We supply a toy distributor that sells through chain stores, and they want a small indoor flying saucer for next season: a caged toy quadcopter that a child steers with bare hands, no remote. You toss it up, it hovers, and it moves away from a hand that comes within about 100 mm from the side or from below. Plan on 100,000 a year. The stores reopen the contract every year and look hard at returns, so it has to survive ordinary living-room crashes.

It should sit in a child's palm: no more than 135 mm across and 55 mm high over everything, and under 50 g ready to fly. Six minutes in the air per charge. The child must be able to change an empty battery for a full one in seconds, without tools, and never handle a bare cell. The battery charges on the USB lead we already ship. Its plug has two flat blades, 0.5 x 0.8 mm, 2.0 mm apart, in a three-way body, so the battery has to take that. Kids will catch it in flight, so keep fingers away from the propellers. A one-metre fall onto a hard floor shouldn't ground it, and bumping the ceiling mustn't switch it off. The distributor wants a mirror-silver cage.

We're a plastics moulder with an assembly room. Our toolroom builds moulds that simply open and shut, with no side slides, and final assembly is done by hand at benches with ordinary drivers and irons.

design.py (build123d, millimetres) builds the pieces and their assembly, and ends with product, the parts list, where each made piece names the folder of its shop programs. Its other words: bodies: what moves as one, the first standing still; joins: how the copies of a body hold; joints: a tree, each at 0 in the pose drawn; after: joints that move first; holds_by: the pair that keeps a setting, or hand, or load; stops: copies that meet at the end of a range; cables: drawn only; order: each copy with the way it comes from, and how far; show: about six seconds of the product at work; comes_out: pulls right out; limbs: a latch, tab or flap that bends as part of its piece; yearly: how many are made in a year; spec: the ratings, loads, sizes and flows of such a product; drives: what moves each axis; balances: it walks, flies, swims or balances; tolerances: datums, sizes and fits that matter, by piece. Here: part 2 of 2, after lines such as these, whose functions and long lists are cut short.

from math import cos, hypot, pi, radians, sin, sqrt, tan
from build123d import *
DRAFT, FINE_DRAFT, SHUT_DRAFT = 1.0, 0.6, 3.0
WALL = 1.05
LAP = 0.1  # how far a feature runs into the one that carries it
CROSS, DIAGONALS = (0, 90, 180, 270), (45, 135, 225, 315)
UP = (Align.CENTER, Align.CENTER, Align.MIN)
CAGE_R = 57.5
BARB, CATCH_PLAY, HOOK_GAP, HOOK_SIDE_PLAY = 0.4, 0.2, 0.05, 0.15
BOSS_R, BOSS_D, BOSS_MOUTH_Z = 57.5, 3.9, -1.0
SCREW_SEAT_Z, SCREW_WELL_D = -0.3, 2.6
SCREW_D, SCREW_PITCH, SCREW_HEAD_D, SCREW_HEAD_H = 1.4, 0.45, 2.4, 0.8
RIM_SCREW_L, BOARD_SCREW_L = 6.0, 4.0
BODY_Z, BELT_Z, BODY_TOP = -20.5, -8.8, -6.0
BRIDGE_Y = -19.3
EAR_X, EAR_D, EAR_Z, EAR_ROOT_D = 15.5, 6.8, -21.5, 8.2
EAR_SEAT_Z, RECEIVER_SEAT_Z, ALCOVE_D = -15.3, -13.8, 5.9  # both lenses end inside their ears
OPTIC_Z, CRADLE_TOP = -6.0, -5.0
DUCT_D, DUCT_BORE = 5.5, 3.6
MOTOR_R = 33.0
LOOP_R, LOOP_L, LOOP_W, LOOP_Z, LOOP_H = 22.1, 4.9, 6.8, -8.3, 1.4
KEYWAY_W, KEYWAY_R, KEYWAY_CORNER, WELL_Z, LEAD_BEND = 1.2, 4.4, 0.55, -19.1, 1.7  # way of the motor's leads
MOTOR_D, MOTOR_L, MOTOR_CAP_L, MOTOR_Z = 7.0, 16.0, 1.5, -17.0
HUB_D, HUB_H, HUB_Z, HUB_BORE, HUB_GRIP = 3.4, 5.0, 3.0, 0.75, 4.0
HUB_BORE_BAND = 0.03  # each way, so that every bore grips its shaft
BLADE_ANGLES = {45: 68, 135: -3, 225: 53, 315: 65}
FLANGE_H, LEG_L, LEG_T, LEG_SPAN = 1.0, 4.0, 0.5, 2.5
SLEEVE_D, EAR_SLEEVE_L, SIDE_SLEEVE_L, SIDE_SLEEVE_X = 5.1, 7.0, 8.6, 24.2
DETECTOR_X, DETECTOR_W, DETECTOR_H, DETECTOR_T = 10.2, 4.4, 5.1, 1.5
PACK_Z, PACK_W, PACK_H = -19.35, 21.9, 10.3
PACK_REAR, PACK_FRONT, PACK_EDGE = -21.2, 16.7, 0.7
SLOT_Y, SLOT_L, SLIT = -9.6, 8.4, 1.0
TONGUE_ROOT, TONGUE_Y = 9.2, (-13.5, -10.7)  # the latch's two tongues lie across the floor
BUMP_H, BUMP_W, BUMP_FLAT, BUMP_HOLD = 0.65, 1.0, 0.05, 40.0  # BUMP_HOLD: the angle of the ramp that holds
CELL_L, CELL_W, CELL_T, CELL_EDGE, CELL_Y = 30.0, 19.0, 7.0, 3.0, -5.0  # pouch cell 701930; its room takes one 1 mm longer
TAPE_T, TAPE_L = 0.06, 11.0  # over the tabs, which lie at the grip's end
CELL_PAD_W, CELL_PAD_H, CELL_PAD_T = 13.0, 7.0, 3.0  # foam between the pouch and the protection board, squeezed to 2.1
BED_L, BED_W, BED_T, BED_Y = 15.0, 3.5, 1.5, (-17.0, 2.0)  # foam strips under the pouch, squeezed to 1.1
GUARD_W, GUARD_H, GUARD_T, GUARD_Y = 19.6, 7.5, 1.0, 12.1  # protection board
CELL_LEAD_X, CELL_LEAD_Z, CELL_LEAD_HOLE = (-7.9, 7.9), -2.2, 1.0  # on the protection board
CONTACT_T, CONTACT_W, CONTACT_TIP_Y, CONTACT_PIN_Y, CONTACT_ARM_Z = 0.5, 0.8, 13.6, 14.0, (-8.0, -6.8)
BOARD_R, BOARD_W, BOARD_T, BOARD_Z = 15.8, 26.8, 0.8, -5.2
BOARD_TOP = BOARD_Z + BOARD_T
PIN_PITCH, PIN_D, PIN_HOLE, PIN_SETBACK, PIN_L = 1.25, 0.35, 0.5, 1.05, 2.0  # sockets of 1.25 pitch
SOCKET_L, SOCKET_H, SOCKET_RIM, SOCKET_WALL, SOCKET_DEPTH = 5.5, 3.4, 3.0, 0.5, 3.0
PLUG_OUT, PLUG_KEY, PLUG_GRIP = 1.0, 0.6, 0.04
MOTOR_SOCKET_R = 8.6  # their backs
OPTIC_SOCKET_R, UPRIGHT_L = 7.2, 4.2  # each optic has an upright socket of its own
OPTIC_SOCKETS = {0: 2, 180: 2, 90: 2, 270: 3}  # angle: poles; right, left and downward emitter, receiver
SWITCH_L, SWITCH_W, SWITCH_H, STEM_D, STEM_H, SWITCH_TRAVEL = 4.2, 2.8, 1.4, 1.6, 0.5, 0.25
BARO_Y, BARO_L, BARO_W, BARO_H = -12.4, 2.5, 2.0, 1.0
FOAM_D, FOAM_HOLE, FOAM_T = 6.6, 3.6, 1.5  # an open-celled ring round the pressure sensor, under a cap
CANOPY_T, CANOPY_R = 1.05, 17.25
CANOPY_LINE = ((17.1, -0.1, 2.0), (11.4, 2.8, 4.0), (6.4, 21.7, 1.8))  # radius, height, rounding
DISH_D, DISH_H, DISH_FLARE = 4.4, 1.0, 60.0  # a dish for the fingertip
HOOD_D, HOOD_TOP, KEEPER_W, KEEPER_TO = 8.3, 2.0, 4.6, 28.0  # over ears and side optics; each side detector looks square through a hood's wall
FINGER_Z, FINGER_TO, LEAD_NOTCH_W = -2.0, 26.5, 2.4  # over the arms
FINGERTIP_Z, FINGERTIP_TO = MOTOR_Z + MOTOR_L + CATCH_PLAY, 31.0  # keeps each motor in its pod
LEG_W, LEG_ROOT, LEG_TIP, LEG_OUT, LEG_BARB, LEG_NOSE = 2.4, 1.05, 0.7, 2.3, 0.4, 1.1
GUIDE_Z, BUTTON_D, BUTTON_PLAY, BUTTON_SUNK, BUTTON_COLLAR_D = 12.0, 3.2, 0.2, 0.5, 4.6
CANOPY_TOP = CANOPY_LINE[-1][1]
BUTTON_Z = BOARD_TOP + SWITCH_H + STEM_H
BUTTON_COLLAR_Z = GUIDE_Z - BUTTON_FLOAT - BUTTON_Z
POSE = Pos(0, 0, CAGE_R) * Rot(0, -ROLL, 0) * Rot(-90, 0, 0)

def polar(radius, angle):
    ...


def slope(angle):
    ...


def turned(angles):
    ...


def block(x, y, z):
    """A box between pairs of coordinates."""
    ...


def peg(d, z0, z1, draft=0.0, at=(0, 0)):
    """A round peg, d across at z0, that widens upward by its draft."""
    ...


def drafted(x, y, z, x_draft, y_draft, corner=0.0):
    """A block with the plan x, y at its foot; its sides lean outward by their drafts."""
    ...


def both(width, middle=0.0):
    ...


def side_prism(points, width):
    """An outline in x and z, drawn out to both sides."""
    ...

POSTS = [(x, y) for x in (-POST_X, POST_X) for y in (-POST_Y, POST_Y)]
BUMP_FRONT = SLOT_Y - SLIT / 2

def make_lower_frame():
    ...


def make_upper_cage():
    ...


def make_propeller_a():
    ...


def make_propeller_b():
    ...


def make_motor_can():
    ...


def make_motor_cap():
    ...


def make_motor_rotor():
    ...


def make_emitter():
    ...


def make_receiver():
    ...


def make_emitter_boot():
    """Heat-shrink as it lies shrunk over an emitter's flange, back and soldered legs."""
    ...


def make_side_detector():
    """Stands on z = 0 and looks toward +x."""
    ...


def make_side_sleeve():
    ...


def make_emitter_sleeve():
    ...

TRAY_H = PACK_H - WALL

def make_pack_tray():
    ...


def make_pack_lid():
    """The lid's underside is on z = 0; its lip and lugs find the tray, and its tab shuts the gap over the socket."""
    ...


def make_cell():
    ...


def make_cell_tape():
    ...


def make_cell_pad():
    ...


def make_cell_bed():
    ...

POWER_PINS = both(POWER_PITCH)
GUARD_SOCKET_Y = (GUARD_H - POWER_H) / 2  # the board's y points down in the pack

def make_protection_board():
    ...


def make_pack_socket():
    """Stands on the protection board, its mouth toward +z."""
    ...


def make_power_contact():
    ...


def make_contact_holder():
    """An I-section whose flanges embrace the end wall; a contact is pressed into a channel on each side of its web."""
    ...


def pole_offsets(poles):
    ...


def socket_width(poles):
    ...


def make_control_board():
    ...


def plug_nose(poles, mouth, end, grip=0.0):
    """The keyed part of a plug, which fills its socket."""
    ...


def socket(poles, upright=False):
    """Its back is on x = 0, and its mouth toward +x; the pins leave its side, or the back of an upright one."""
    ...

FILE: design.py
def plug(poles, mouth=SOCKET_L):
    with BuildPart() as part:
        add(plug_nose(poles, mouth, mouth + PLUG_OUT, PLUG_GRIP))
        add(block((mouth + 0.4, mouth + PLUG_OUT), both(socket_width(poles) - SOCKET_WALL), (SOCKET_WALL, SOCKET_H - SOCKET_WALL)))
    return part.part


def make_motor_socket():
    return socket(2)


def make_motor_plug():
    return plug(2)


def make_emitter_socket():
    return socket(OPTIC_SOCKETS[0], upright=True)


def make_emitter_plug():
    return plug(OPTIC_SOCKETS[0], UPRIGHT_L)


def make_receiver_socket():
    return socket(OPTIC_SOCKETS[270], upright=True)


def make_receiver_plug():
    return plug(OPTIC_SOCKETS[270], UPRIGHT_L)


def make_switch():
    with BuildPart() as part:
        Box(SWITCH_L, SWITCH_W, SWITCH_H, align=UP)
        add(peg(STEM_D + LAP, SWITCH_H - 0.7 - SWITCH_TRAVEL, SWITCH_H), mode=Mode.SUBTRACT)
    return part.part


def make_switch_stem():
    with BuildPart() as part:
        add(peg(STEM_D, SWITCH_H - 0.7, SWITCH_H + STEM_H))
    return part.part


def make_pressure_sensor():
    with BuildPart() as part:
        Box(BARO_L, BARO_W, BARO_H, align=UP)
    return part.part


def make_sensor_foam():
    with BuildPart() as part:
        with BuildSketch():
            Circle(FOAM_D / 2)
            Circle(FOAM_HOLE / 2, mode=Mode.SUBTRACT)
        extrude(amount=FOAM_T)
    return part.part


def make_sensor_cap():
    with BuildPart() as part:
        Cylinder(FOAM_D / 2, FOAM_T, align=UP)
    return part.part


# ---------------------------------------------------------------- canopy


def bell(wall=0.0):
    """The canopy's round body, or with a wall the room inside it."""
    with BuildPart() as part:
        with BuildSketch(Plane.XZ) as section:
            right = [(CANOPY_R, BODY_TOP - 2 * CANOPY_T), *[(r, z) for r, z, _ in CANOPY_LINE]]
            Polygon(*right, *[(-r, z) for r, z in right[::-1]], align=None)
            for _, z, rounding in CANOPY_LINE:
                fillet(section.vertices().filter_by_position(Axis.Y, z - 0.01, z + 0.01), rounding)
            if wall:
                offset(amount=-wall)
            with Locations((0, BODY_TOP)):
                Rectangle(2 * CANOPY_R, 2 * CANOPY_TOP, align=(Align.MIN, Align.MIN), mode=Mode.INTERSECT)
        revolve(axis=Axis.Z)
        add(peg(DISH_D, CANOPY_TOP - DISH_H - wall, CANOPY_TOP - wall, DISH_FLARE), mode=Mode.SUBTRACT)
    return part.part


def hoods(wall=0.0):
    """The bulges over the ears, or with a wall the room inside them."""
    hood = peg(HOOD_D - 2 * wall, BODY_TOP, HOOD_TOP - wall, -DRAFT, (EAR_X, 0))
    hood = hood.fillet(1.6 - wall, hood.faces().sort_by(Axis.Z)[-1].edges())
    return [place * hood for place in turned((0, 180))]


def leg_outline():
    """A snap leg beside an arm, as (distance from the arm's middle, z)."""
    catch, top = LOOP_Z - CATCH_PLAY, FINGER_Z + CANOPY_T
    lean = (top - catch) * slope(FINE_DRAFT)
    return [(LEG_OUT - lean - LEG_ROOT, top), (LEG_OUT - LEG_TIP, catch - LEG_NOSE), (LEG_OUT - LAP, catch - LEG_NOSE),
            (LEG_OUT + LEG_BARB, catch - 0.25), (LEG_OUT + LEG_BARB, catch), (LEG_OUT, catch), (LEG_OUT - lean, top)]


FINGER_W = 2 * LEG_OUT - LEG_TIP
KEEPER_Z = OPTIC_Z + SLEEVE_D / 2
GUIDE_D = BUTTON_D + 2 * BUTTON_PLAY


def leg_bounds():
    """The legs narrow toward their tips."""
    return drafted(both(LEG_W, LOOP_R), both(LOOP_W + 2), (LOOP_Z - CATCH_PLAY - LEG_NOSE, FINGER_Z + CANOPY_T), FINE_DRAFT, 0)


def duct_notch():
    """The gap in a hood for a side emitter's legs."""
    return drafted((EAR_X, EAR_X + HOOD_D), both(DUCT_BORE + 2 * LAP), (BODY_TOP, KEEPER_Z), 0, -SHUT_DRAFT)


def lead_notch():
    """The gap in the canopy's skirt for a motor's leads."""
    return drafted((CANOPY_R - 2, CANOPY_R + 1), both(LEAD_NOTCH_W), (BODY_TOP, FINGER_Z), 0, -SHUT_DRAFT)


def finger():
    """Lies over an arm's leads, and climbs at 45 degrees to end over the motor's can."""
    under = [(CANOPY_R - 2, FINGER_Z), (FINGER_TO, FINGER_Z), (FINGER_TO + FINGERTIP_Z - FINGER_Z, FINGERTIP_Z), (FINGERTIP_TO, FINGERTIP_Z)]
    mitre = CANOPY_T * slope(45 / 2)
    over = [(x - back, z + CANOPY_T) for (x, z), back in zip(under, (0, mitre, mitre, 0))]
    return side_prism(under + over[::-1], FINGER_W)


def make_canopy():
    with BuildPart() as part:
        add([bell(), *hoods()])
        with Locations(*turned(DIAGONALS)):
            add(finger())
        with Locations(*turned((0, 180))):
            add(block((EAR_X, KEEPER_TO), both(KEEPER_W), (KEEPER_Z, KEEPER_Z + CANOPY_T)))
        add([bell(CANOPY_T), *hoods(CANOPY_T)], mode=Mode.SUBTRACT)

        # A pair of legs on each finger snaps into the loop beside the arm
        with BuildPart(mode=Mode.PRIVATE) as legs:
            with BuildSketch(Plane.YZ.offset(LOOP_R)):
                Polygon(*leg_outline(), align=None)
                mirror(about=Plane.YZ)
            extrude(amount=LEG_W, both=True)
            add(leg_bounds(), mode=Mode.INTERSECT)
        with Locations(*turned(DIAGONALS)):
            add(legs.part)
            add(lead_notch(), mode=Mode.SUBTRACT)
        with Locations(*turned((0, 180))):
            add(duct_notch(), mode=Mode.SUBTRACT)

        # The button's guide
        add(peg(GUIDE_D + 2 * CANOPY_T, GUIDE_Z, CANOPY_TOP - DISH_H - LAP, FINE_DRAFT))
        add(peg(GUIDE_D + 2 * (CANOPY_TOP - GUIDE_Z) * slope(FINE_DRAFT), GUIDE_Z, CANOPY_TOP, -FINE_DRAFT), mode=Mode.SUBTRACT)
    return part.part


def make_button():
    """A clear plunger that ends below the rim of the canopy's dish; its collar keeps it in the canopy."""
    collar_z, length = BUTTON_COLLAR_Z, CANOPY_TOP - BUTTON_SUNK - BUTTON_Z
    with BuildPart() as part:
        add(peg(BUTTON_D + 2 * (length - collar_z) * slope(FINE_DRAFT), collar_z, length, -FINE_DRAFT))
        fillet(part.edges().sort_by(Axis.Z)[-1], 0.4)
        add(peg(BUTTON_COLLAR_D, collar_z - CANOPY_T, collar_z))
        add(peg(SWITCH_W - 0.4, 0, collar_z - CANOPY_T, DRAFT))
    return part.part


def screw(length):
    """A pan-head screw for plastics, with a cross recess; its shank points to -z."""
    with BuildPart() as part:
        Cylinder(SCREW_HEAD_D / 2, SCREW_HEAD_H, align=UP)
        fillet(part.edges().sort_by(Axis.Z)[-1], 0.35)
        with Locations(*turned((0, 90))):
            add(side_prism([(-0.7, SCREW_HEAD_H), (-0.2, 0.2), (0.2, 0.2), (0.7, SCREW_HEAD_H)], 0.3), mode=Mode.SUBTRACT)
        add([peg(SCREW_D, 0.4 - length, 0), peg(SCREW_D - 0.8, -length, 0.4 - length, 45)])
    return part.part


def make_rim_screw():
    return screw(RIM_SCREW_L)


def make_board_screw():
    return screw(BOARD_SCREW_L)


# ---------------------------------------------------------------- places

FLIP = Rot(180, 0, 0)
OUTWARD = Rot(0, 90, 0)
MOTORS = [POSE * Rot(0, 0, angle) * Pos(MOTOR_R, 0, MOTOR_Z) for angle in DIAGONALS]
PROPELLERS = [POSE * Pos(*polar(MOTOR_R, angle), HUB_Z) * Rot(0, 0, BLADE_ANGLES[angle]) for angle in DIAGONALS]
SIDE_OPTICS = [POSE * side * Pos(SIDE_SLEEVE_X, 0, OPTIC_Z) * OUTWARD for side in turned((0, 180))]
RIGHT_EAR, LEFT_EAR = (POSE * Pos(x, 0, seat + FLANGE_H) * FLIP for x, seat in ((EAR_X, EAR_SEAT_Z), (-EAR_X, RECEIVER_SEAT_Z)))
EMITTERS = [place * Pos(0, 0, -FLANGE_H) for place in (*SIDE_OPTICS, RIGHT_EAR)]
MOTOR_PORTS = [POSE * place * Pos(MOTOR_SOCKET_R, 0, BOARD_TOP) for place in turned(DIAGONALS)]
OPTIC_PORTS = [POSE * place * Pos(OPTIC_SOCKET_R + SOCKET_H / 2, 0, BOARD_TOP) * Rot(0, -90, 0) for place in turned(OPTIC_SOCKETS)]
CELL_Z = PACK_Z + TRAY_H - TAPE_T - CELL_T / 2
GUARD_Z = PACK_Z + WALL + GUARD_H / 2
GUARD = POSE * Pos(0, GUARD_Y, GUARD_Z) * Rot(-90, 0, 0)

if __name__ == "__main__":
    can, cap, rotor = make_motor_can(), make_motor_cap(), make_motor_rotor()
    propeller_a, propeller_b = make_propeller_a(), make_propeller_b()
    emitter, side_sleeve, contact = make_emitter(), make_side_sleeve(), make_power_contact()
    boot, detector, bed = make_emitter_boot(), make_side_detector(), make_cell_bed()
    motor_socket, motor_plug = make_motor_socket(), make_motor_plug()
    emitter_socket, emitter_plug = make_emitter_socket(), make_emitter_plug()
    rim_screw, board_screw = make_rim_screw(), make_board_screw()
    assembly = Compound(children=[
        POSE * make_lower_frame(),  # Lower frame-1
        POSE * make_upper_cage(),  # Upper cage-1
        *[POSE * place * Pos(BOSS_R, 0, SCREW_SEAT_Z) * FLIP * rim_screw for place in turned(DIAGONALS)],  # Rim screw
        *[place * can for place in MOTORS],  # Motor can
        *[place * cap for place in MOTORS],  # Motor cap
        *[place * rotor for place in MOTORS],  # Motor rotor
        *[place * propeller_a for place in PROPELLERS[0::2]],  # Propeller A
        *[place * propeller_b for place in PROPELLERS[1::2]],  # Propeller B
        *[place * side_sleeve for place in SIDE_OPTICS],  # Side sleeve
        *[place * emitter for place in EMITTERS],  # Infrared emitter
        *[place * boot for place in EMITTERS],  # Emitter boot
        RIGHT_EAR * make_emitter_sleeve(),  # Emitter sleeve-1
        LEFT_EAR * make_receiver(),  # Infrared receiver-1
        POSE * Pos(0, 0, BOARD_Z) * make_control_board(),  # Control board-1
        *[POSE * Pos(x, y, BOARD_TOP) * board_screw for x, y in POSTS],  # Board screw
        *[POSE * Location(Plane.YZ.offset(x - CONTACT_T / 2)) * contact for x in POWER_PINS],  # Power contact
        POSE * make_contact_holder(),  # Contact holder-1
        *[place * motor_socket for place in MOTOR_PORTS],  # Motor socket
        *[place * motor_plug for place in MOTOR_PORTS],  # Motor plug
        *[place * emitter_socket for place in OPTIC_PORTS[:3]],  # Emitter socket
        *[place * emitter_plug for place in OPTIC_PORTS[:3]],  # Emitter plug
        OPTIC_PORTS[3] * make_receiver_socket(),  # Receiver socket-1
        OPTIC_PORTS[3] * make_receiver_plug(),  # Receiver plug-1
        *[POSE * place * Pos(DETECTOR_X, 0, BOARD_TOP) * detector for place in turned((0, 180))],  # Side detector
        POSE * Pos(0, 0, BOARD_TOP) * make_switch(),  # Switch-1
        POSE * Pos(0, 0, BOARD_TOP) * make_switch_stem(),  # Switch stem-1
        POSE * Pos(0, BARO_Y, BOARD_TOP) * make_pressure_sensor(),  # Pressure sensor-1
        POSE * Pos(0, BARO_Y, BOARD_TOP) * make_sensor_foam(),  # Sensor foam-1
        POSE * Pos(0, BARO_Y, BOARD_TOP + FOAM_T) * make_sensor_cap(),  # Sensor cap-1
        POSE * make_canopy(),  # Canopy-1
        POSE * Pos(0, 0, BUTTON_Z) * make_button(),  # Button-1
        POSE * Pos(0, 0, PACK_Z) * make_pack_tray(),  # Pack tray-1
        POSE * Pos(0, 0, PACK_Z + TRAY_H) * make_pack_lid(),  # Pack lid-1
        POSE * Pos(0, CELL_Y, CELL_Z) * make_cell(),  # Cell-1
        POSE * Pos(0, CELL_Y, CELL_Z) * make_cell_tape(),  # Cell tape-1
        GUARD * Pos(0, 0, -CELL_PAD_T) * make_cell_pad(),  # Cell pad-1
        *[POSE * Pos(0, y, PACK_Z + WALL) * bed for y in BED_Y],  # Cell bed
        GUARD * make_protection_board(),  # Protection board-1
        GUARD * Pos(0, GUARD_SOCKET_Y, GUARD_T) * make_pack_socket(),  # Pack socket-1
    ])


def at(*point, place=Location()):
    """A point of the toy, as it stands."""
    return [round(v, 3) for v in (POSE * place * Pos(*point)).position]


def way(*direction, place=Location()):
    return [round(v, 5) for v in (Location((0, 0, 0), (POSE * place).orientation) * Pos(*direction)).position]


def copies(name, count):
    return [f"{name}-{k + 1}" for k in range(count)]


TOP, BOTTOM, INWARD, REAR = (0, 0, 1), (0, 0, -1), (-1, 0, 0), (0, -1, 0)
MOTOR_WIRE, SIGNAL_WIRE, CELL_WIRE = 0.55, 0.45, 0.9
PLUG_Z, PLUG_TOP = BOARD_TOP + SOCKET_H / 2, BOARD_TOP + UPRIGHT_L + PLUG_OUT
LOOP_TOP, BYPASS_Y, SIGNAL_BEND = 6.0, 3.6, 1.5  # the optics' leads pass the side detectors and loop up inside the canopy


def lead(d, colour, points, angle=0, on="frame"):
    place = Rot(0, 0, angle)
    return {"d": d, "finish": f"{colour} plastic", "through": [[on, at(*point, place=place), way(*heading, place=place)] for point, heading in points]}


def motor_lead(angle, side, colour):
    """From the end cap through the well, up the keyway and along the arm to the plug."""
    y, rise, run = side * 0.3, MOTOR_R - KEYWAY_R + 0.55, BODY_TOP + 0.35
    return lead(MOTOR_WIRE, colour, [
        ((rise + 2 * LEAD_BEND, y, MOTOR_Z), BOTTOM), ((rise + LEAD_BEND, y, MOTOR_Z - LEAD_BEND), INWARD), ((rise, y, MOTOR_Z), TOP),
        ((rise, y, run - LEAD_BEND), TOP), ((rise - LEAD_BEND, y, run), INWARD), ((LOOP_R, y, run), INWARD),
        ((MOTOR_SOCKET_R + SOCKET_L + PLUG_OUT, side * PIN_PITCH / 2, PLUG_Z), INWARD)], angle)


def side_lead(angle, side, colour):
    """30 mm from a side emitter's leg through the duct, past the detector, and over a loop into its plug."""
    leg_end, run, pole, y = SIDE_SLEEVE_X - FLANGE_H - LEG_L, BOARD_TOP + 1.3, side * PIN_PITCH / 2, side * BYPASS_Y
    return lead(SIGNAL_WIRE, colour, [
        ((leg_end, side * LEG_SPAN / 2, OPTIC_Z), INWARD), ((BOARD_W / 2 - 1, y, run), INWARD), ((OPTIC_SOCKET_R + SIGNAL_BEND, y, run), INWARD),
        ((OPTIC_SOCKET_R, y, run + SIGNAL_BEND), TOP), ((OPTIC_SOCKET_R, y, LOOP_TOP - SIGNAL_BEND), TOP), ((OPTIC_SOCKET_R, (y + pole) / 2, LOOP_TOP), (0, -side, 0)),
        ((OPTIC_SOCKET_R, pole, LOOP_TOP - SIGNAL_BEND), BOTTOM), ((OPTIC_SOCKET_R, pole, PLUG_TOP), BOTTOM)], angle)


def ear_lead(angle, leg_y, pole_x, leg_end, colour):
    """30 mm from a leg of a downward optic up through the ear, past the detector, and over a loop into the plug a quarter turn on."""
    spread = leg_y * SIGNAL_WIRE / PIN_PITCH
    return lead(SIGNAL_WIRE, colour, [
        ((EAR_X, leg_y, leg_end), TOP), ((EAR_X, leg_y, BODY_TOP), TOP), ((DETECTOR_X + 1, BYPASS_Y + spread, -1), (-0.8, 0.36, 0.48)),
        ((pole_x + SIGNAL_BEND + 1, OPTIC_SOCKET_R, LOOP_TOP - spread), INWARD), ((pole_x, OPTIC_SOCKET_R, LOOP_TOP - SIGNAL_BEND - 1), BOTTOM), ((pole_x, OPTIC_SOCKET_R, PLUG_TOP), BOTTOM)], angle)


def cell_lead(x, colour):
    """From the taped tabs along the pouch's flank to the protection board."""
    flank, z, forward = x * (CELL_W - CELL_WIRE - 2 * LAP) / 2 / abs(x), GUARD_Z + CELL_LEAD_Z, (0, 1, 0)
    return lead(CELL_WIRE, colour, [
        ((flank, CELL_Y - CELL_L / 2 + TAPE_L, z + LAP), forward), ((flank, GUARD_Y - 3.6, z + LAP), forward), ((x, GUARD_Y, z), forward), ((x, GUARD_Y + GUARD_T, z), forward)], on="pack")


RECEIVER_LEG_Z = RECEIVER_SEAT_Z + FLANGE_H + LEG_L
EMITTER_LEG_Z = EAR_SEAT_Z + 2 * FLANGE_H + LEG_L
ROTORS = ["rotor lower right", "rotor lower left", "rotor upper left", "rotor upper right"]
PROPELLER_COPIES = ["Propeller A-1", "Propeller B-1", "Propeller A-2", "Propeller B-2"]
PACK = ["Pack tray-1", "Pack lid-1", "Cell-1", "Cell tape-1", "Cell pad-1", *copies("Cell bed", 2), "Protection board-1", "Pack socket-1"]
SOCKET_COPIES = [*copies("Motor socket", 4), *copies("Emitter socket", 3), "Receiver socket-1"]
PLUG_COPIES = [name.replace("socket", "plug") for name in SOCKET_COPIES]
MOTOR = "coreless DC motor 0716, 3.7 V, 17000 rpm per volt, 0.75 ohm"
SWITCH = "tact switch 4.2 x 2.8 x 1.9, 1.6 N"
LATCHES, LATCH_ANGLE = {"latch left": -1, "latch right": 1}, 4.7
PACK_TRAVEL = PACK_FRONT - BRIDGE_Y + 1


def spin(turns):
    return {name: sense * 360 * turns for name, sense in zip(ROTORS, (1, -1, 1, -1))}


def bent(angle):
    return {name: angle for name in LATCHES}


def tongue(name, side):
    low, high = sorted((side * (SLIT / 2 - LAP), side * (TONGUE_ROOT - 5 * LAP)))
    return {"name": name, "of": "Pack tray-1", "box": [[low, TONGUE_Y[0] - LAP, -BUMP_H - LAP], [high, BUMP_FRONT + LAP, WALL + LAP]],
            "at": at(side * TONGUE_ROOT, sum(TONGUE_Y) / 2, PACK_Z + WALL / 2), "axis": way(0, side, 0), "range": [0, LATCH_ANGLE]}


def tapping(length):
    return {"bought": f"pan-head tapping screw for plastics {SCREW_D} x {length:g}, cross recess", "material": "steel", "finish": "blackened steel", "grams": round(0.02 + 0.009 * length, 2),
            "threads": [{"male": True, "d": SCREW_D, "pitch": -SCREW_PITCH, "from": [0, 0, 0], "to": [0, 0, -length]}]}


def connector(kind, poles, entry, grams):
    return {"bought": f"wire-to-board {kind}, {poles} poles, 1.25 pitch, 2 A, keyed, {entry} entry", "material": "PA6", "finish": "white plastic", "grams": grams}


product = {
    "name": "Caged hand-controlled toy quadcopter",
    "yearly": 100000,
    "pieces": {
        # Both cage halves are vacuum-metallised under lacquer
        "Lower frame": {"folder": "lower_frame", "material": "ABS", "finish": "chrome"},
        "Upper cage": {"folder": "upper_cage", "material": "ABS", "finish": "chrome"},
        "Propeller A": {"folder": "propeller_a", "material": "PP", "finish": "black plastic"},
        "Propeller B": {"folder": "propeller_b", "material": "PP", "finish": "black plastic"},
        "Canopy": {"folder": "canopy", "material": "PP", "finish": "clear"},  # translucent
        "Button": {"folder": "button", "material": "PC", "finish": "clear"},
        "Side sleeve": {"folder": "side_sleeve", "material": "ABS", "finish": "black plastic"},
        "Emitter sleeve": {"folder": "emitter_sleeve", "material": "ABS", "finish": "black plastic"},
        "Pack tray": {"folder": "pack_tray", "material": "ABS", "finish": "black plastic"},
        "Pack lid": {"folder": "pack_lid", "material": "ABS", "finish": "black plastic"},
        "Power contact": {"folder": "power_contact", "material": "brass C260", "finish": "tin"},
        "Contact holder": {"folder": "contact_holder", "material": "PA6", "finish": "black plastic"},
        "Sensor foam": {"folder": "sensor_foam", "material": "foam", "finish": "black foam"},
        "Sensor cap": {"folder": "sensor_cap", "material": "foam", "finish": "black foam"},
        "Cell pad": {"folder": "cell_pad", "material": "foam", "finish": "black foam"},
        "Cell bed": {"folder": "cell_bed", "material": "foam", "finish": "black foam"},
        "Control board": {"folder": "control_board", "material": "FR4", "finish": "green"},
        "Protection board": {"folder": "protection_board", "material": "FR4", "finish": "green"},
        "Motor can": {"bought": MOTOR, "material": "steel", "finish": "nickel", "grams": 1.96},
        "Motor cap": {"bought": MOTOR, "material": "PA6", "finish": "black plastic", "grams": 0.1},
        "Motor rotor": {"bought": MOTOR, "material": "steel", "finish": "steel", "grams": 0.5},
        "Infrared emitter": {"bought": "infrared LED 3 mm, 940 nm, 1.3 V 0.04 W", "material": "epoxy", "finish": "#c9ccd2 plastic", "grams": 0.1},
        "Infrared receiver": {"bought": "infrared receiver 38 kHz, round 5 mm, 3 V", "material": "epoxy", "finish": "black plastic", "grams": 0.25},
        "Emitter boot": {"bought": "heat-shrink tube 4.8, 3 to 1, black, adhesive-lined, 5 long", "material": "polyolefin", "finish": "black plastic", "grams": 0.02},
        "Side detector": {"bought": "phototransistor, side-looking, 940 nm, daylight filter", "material": "epoxy", "finish": "black plastic", "grams": 0.07},
        "Cell": {"bought": "lithium-polymer pouch cell 701930, 3.7 V 300 mAh 25C", "material": "aluminium laminate", "finish": "#d5d7da paint", "grams": 7.3},  # bare matt foil
        "Cell tape": {"bought": "polyimide tape 0.06, self-adhesive", "material": "polyimide", "finish": "#d8b818 plastic", "grams": 0.05},
        "Pack socket": {"bought": "battery socket, 2 poles in 3 ways, 2.0 pitch, 6 A, for blades 0.5 x 0.8", "material": "PA6", "finish": "white plastic", "grams": 0.15},
        "Motor socket": connector("socket", 2, "side", 0.08), "Motor plug": connector("plug", 2, "side", 0.04),
        "Emitter socket": connector("socket", 2, "top", 0.07), "Emitter plug": connector("plug", 2, "top", 0.04),
        "Receiver socket": connector("socket", 3, "top", 0.09), "Receiver plug": connector("plug", 3, "top", 0.05),
        "Switch": {"bought": SWITCH, "material": "PA6", "finish": "steel", "grams": 0.04},
        "Switch stem": {"bought": SWITCH, "material": "PA6", "finish": "black plastic", "grams": 0.01},
        "Pressure sensor": {"bought": "pressure sensor BMP280", "material": "steel", "finish": "steel", "grams": 0.01},
        "Rim screw": tapping(RIM_SCREW_L),
        "Board screw": tapping(BOARD_SCREW_L),
    },
    "bodies": {
        "frame": ["Lower frame-1"],
        **{name: [f"Motor rotor-{k + 1}", PROPELLER_COPIES[k]] for k, name in enumerate(ROTORS)},
        "pack": PACK,
        "button": ["Button-1", "Switch stem-1"],
    },
    "joins": [
        ["Upper cage-1", "Lower frame-1", "snap"],
        ["Canopy-1", "Lower frame-1", "snap"],
        *[[can, "Lower frame-1", "press"] for can in copies("Motor can", 4)],
        *[[blades, shaft, "press"] for blades, shaft in zip(PROPELLER_COPIES, copies("Motor rotor", 4))],
        *[[tube, "Lower frame-1", "glue"] for tube in copies("Side sleeve", 2)],
        *[[led, tube, "glue"] for led, tube in zip(copies("Infrared emitter", 3), [*copies("Side sleeve", 2), "Emitter sleeve-1"])],
        *[[tube, led, "glue"] for tube, led in zip(copies("Emitter boot", 3), copies("Infrared emitter", 3))],
        ["Emitter sleeve-1", "Lower frame-1", "glue"],
        ["Infrared receiver-1", "Lower frame-1", "glue"],
        *[[name, "Control board-1", "solder"] for name in [*SOCKET_COPIES, *copies("Power contact", 2), *copies("Side detector", 2), "Switch-1", "Pressure sensor-1"]],
        *[[blade, "Contact holder-1", "press"] for blade in copies("Power contact", 2)],
        *[[male, female, "press"] for male, female in zip(PLUG_COPIES, SOCKET_COPIES)],  # the plugs' friction locks
        # No adhesive touches the pressure sensor: the cap stands 0.5 over its port, which breathes through the ring
        ["Sensor foam-1", "Control board-1", "glue"],
        ["Sensor cap-1", "Sensor foam-1", "glue"],
        ["Pack lid-1", "Pack tray-1", "glue"],  # solvent cement
        ["Cell tape-1", "Cell-1", "glue"],
        ["Cell pad-1", "Protection board-1", "glue"],
        *[[strip, other, "glue"] for strip in copies("Cell bed", 2) for other in ("Pack tray-1", "Cell-1")],
        ["Pack socket-1", "Protection board-1", "solder"],
    ],
    "joints": [
        *[{"name": name, "type": "hinge", "on": "frame", "moves": name, "at": at(*polar(MOTOR_R, angle), MOTOR_Z + MOTOR_L), "axis": way(*TOP)} for name, angle in zip(ROTORS, DIAGONALS)],
        # The pull itself cams the tongues aside
        {"name": "pack", "type": "slide", "on": "frame", "moves": "pack", "at": at(0, 0, PACK_Z + PACK_H / 2), "axis": way(*REAR), "range": [0, PACK_TRAVEL],
         "comes_out": True, "after": bent(LATCH_ANGLE), "holds_by": ["Pack tray-1", "Lower frame-1"]},
        # The plunger only rests on the switch's stem, whose dome returns both
        {"name": "button", "type": "slide", "on": "frame", "moves": "button", "at": at(0, 0, BUTTON_Z), "axis": way(*BOTTOM), "range": [0, SWITCH_TRAVEL],
         "holds_by": ["Switch stem-1", "Switch-1"]},
    ],
    "stops": [{"joint": "button", "at": SWITCH_TRAVEL, "between": ["Switch stem-1", "Switch-1"]}],
    "limbs": [tongue(name, side) for name, side in LATCHES.items()],
    # Hover: 34000 rpm, 0.41 mN m, 0.85 A. Full throttle: 43400 rpm at 3.7 V and 44000 on a fresh cell, 0.69 mN m, 1.35 A, 1.6 times the weight.
    # The peak is the torque at 1.9 A, to which U1 limits each motor by its shunt.
    "drives": [{"joint": name, "by": [f"Motor can-{k + 1}", f"Motor rotor-{k + 1}"], "rated": 0.0007, "peak": 0.001, "speed": 44000 * 6, "brake": False} for k, name in enumerate(ROTORS)],
    "balances": True,
    # VBAT, 3.7 V, 2.6 A in hover and 5.4 A at full thrust: cell, two leads, protection board (fuse 7 A; its switches open at about 15 A), pack socket, two power contacts, control board.
    # The pack is charged outside the toy, through its socket, by a USB lead that is left out.
    # +3V0, 85 mA at most: regulator U4, for controller U1, inertial sensor U2, pressure sensor U3, the optics and the lamps.
    # Button: SW1 enables U4, and U1 then holds it on. U1 lets go on a long press, after two idle minutes or at 3.2 V; off, the cell gives 6 microamps.
    # Motors, 1.35 A each at full thrust, which U1 allows for 2 s in any 10, with the throttle capped at a mean 2.9 V, or 1.0 A in flight, for the rest: resettable fuses F1 to F4 (hold 2 A, and 1.15 A on the warm board), sockets J1 to J4 (2 A), two leads along each arm, low-side switches Q1 to Q4 (5.7 A), shunts R21 to R24.
    # Emitters, pulsed in turn, each a sixth of the time at most, with 60 mA sideways and 30 mA downward: switches Q5 to Q7; sockets J5 (right), J6 (left) and J7 (downward).
    # Receiver, for the downward beam: +3V0, ground and its output through J8 to U1.
    # Side detectors Q8 and Q9 look out through the canopy's hoods over their emitters; U1 reads their level, less the cage's own echo, which it follows as a slow mean while the toy turns.
    # Stop: U1 cuts the motors when the toy is turned over, a motor stays at its 1.9 A limit for 0.2 s or the cell is flat. If U1 or a switch fails, that motor's fuse opens.
    # Pulling the pack cuts all power. There are no brakes or encoders.
    "cables": [
        *[motor_lead(angle, side, colour) for angle, pair in zip(DIAGONALS, 2 * [("white", "black"), ("red", "blue")]) for side, colour in zip((-1, 1), pair)],
        *[side_lead(angle, side, colour) for angle in (0, 180) for side, colour in ((-1, "red"), (1, "black"))],
        *[ear_lead(0, y, x, EMITTER_LEG_Z, colour) for y, x, colour in zip(both(LEG_SPAN), pole_offsets(2), ("black", "red"))],
        *[ear_lead(180, y, y, RECEIVER_LEG_Z, colour) for y, colour in zip(pole_offsets(3), ("red", "black", "yellow"))],
        *[cell_lead(x, colour) for x, colour in zip(CELL_LEAD_X, ("black", "red"))],
    ],
    "order": [
        {"put": ["Lower frame-1"]},
        *[{"put": [f"Motor can-{k}", f"Motor cap-{k}", f"Motor rotor-{k}"], "from": way(*TOP), "travel": 25} for k in range(1, 5)],
        # Each optic comes with its own leads and plug, which hang outward until the board is in
        *[step for k, tube, tail in ((1, "Side sleeve-1", INWARD), (2, "Side sleeve-2", (1, 0, 0)), (3, "Emitter sleeve-1", TOP)) for step in (
            {"group": f"optic {k}", "steps": [{"put": [tube]}, *[{"put": [f"{name}-{k}"], "from": way(*tail), "travel": 12} for name in ("Infrared emitter", "Emitter boot")]]},
            {"put": [f"@optic {k}"], "from": way(*TOP), "travel": 30})],
        {"put": ["Infrared receiver-1"], "from": way(*TOP), "travel": 30},
        {"group": "board", "steps": [
            {"put": ["Control board-1"]},
            {"put": [*SOCKET_COPIES, *copies("Side detector", 2), "Pressure sensor-1"], "from": way(*TOP), "travel": 10},
            {"put": ["Switch-1", "Switch stem-1"], "from": way(*TOP), "travel": 10},
            {"group": "header", "steps": [
                {"put": ["Contact holder-1"]},
                *[{"put": [blade], "from": way(x, 0, 0), "travel": 5} for blade, x in zip(copies("Power contact", 2), (-1, 1))]]},
            {"put": ["@header"], "from": way(*BOTTOM), "travel": 10},
            *[{"put": [name], "from": way(*TOP), "travel": 10} for name in ("Sensor foam-1", "Sensor cap-1")]]},
        {"put": ["@board"], "from": way(*TOP), "travel": 30},
        {"put": copies("Board screw", len(POSTS)), "from": way(*TOP), "travel": 15},
        *[{"put": [name], "path": [way(SOCKET_DEPTH + 0.5, 0, 0, place=place), way(0, 0, 6)]} for name, place in zip(PLUG_COPIES, turned(DIAGONALS))],

        {"put": PLUG_COPIES[len(DIAGONALS):], "from": way(*TOP), "travel": 6},
        {"group": "canopy", "steps": [{"put": ["Canopy-1"]}, {"put": ["Button-1"], "from": way(*BOTTOM), "travel": 35}]},
        {"put": ["@canopy"], "from": way(*TOP), "travel": 20},
        {"put": PROPELLER_COPIES, "from": way(*TOP), "travel": 25},
        {"put": ["Upper cage-1"], "from": way(*TOP), "travel": 30},
        {"put": copies("Rim screw", 4), "from": way(*BOTTOM), "travel": 30},
        # The pack is built in its open tray; the cell's leads are soldered to the protection board beforehand, and the lid goes on last
        {"group": "pack", "steps": [
            {"put": ["Pack tray-1"]},
            {"put": copies("Cell bed", 2), "from": way(*TOP), "travel": 12},
            {"group": "guard", "steps": [
                {"put": ["Protection board-1"]},
                {"put": ["Pack socket-1"], "from": way(0, 1, 0), "travel": 8},
                {"put": ["Cell pad-1"], "from": way(*REAR), "travel": 8}]},
            {"put": ["@guard"], "from": way(*TOP), "travel": 12},
            {"group": "cell", "steps": [{"put": ["Cell-1"]}, {"put": ["Cell tape-1"], "from": way(*REAR), "travel": 15}]},
            {"put": ["@cell"], "from": way(*TOP), "travel": 12},
            {"put": ["Pack lid-1"], "from": way(*TOP), "travel": 15}]},
        {"put": ["@pack"], "from": way(*REAR), "travel": 80},
    ],
    "show": [
        {"move": bent(LATCH_ANGLE), "seconds": 0.2},
        {"move": {"pack": 22}, "seconds": 0.6},
        {"move": {"pack": 0}, "seconds": 0.6},
        {"move": bent(0), "seconds": 0.2},
        {"move": {"button": SWITCH_TRAVEL}, "seconds": 0.3},
        {"move": {"button": 0}, "light": True, "seconds": 0.3},
        {"move": spin(1), "seconds": 1},
        {"move": spin(8), "seconds": 3, "steady": True},
    ],
    "tolerances": {name: {"features": [{"at": [0, 0, HUB_GRIP / 2], "d": HUB_BORE, "size": [-HUB_BORE_BAND, HUB_BORE_BAND]}]} for name in ("Propeller A", "Propeller B")},
    "spec": {"grams": 37, "size": [2 * CAGE_R, None, 2 * CAGE_R], "volts": 3.7, "watts": 10, "run_hours": 0.1},
}
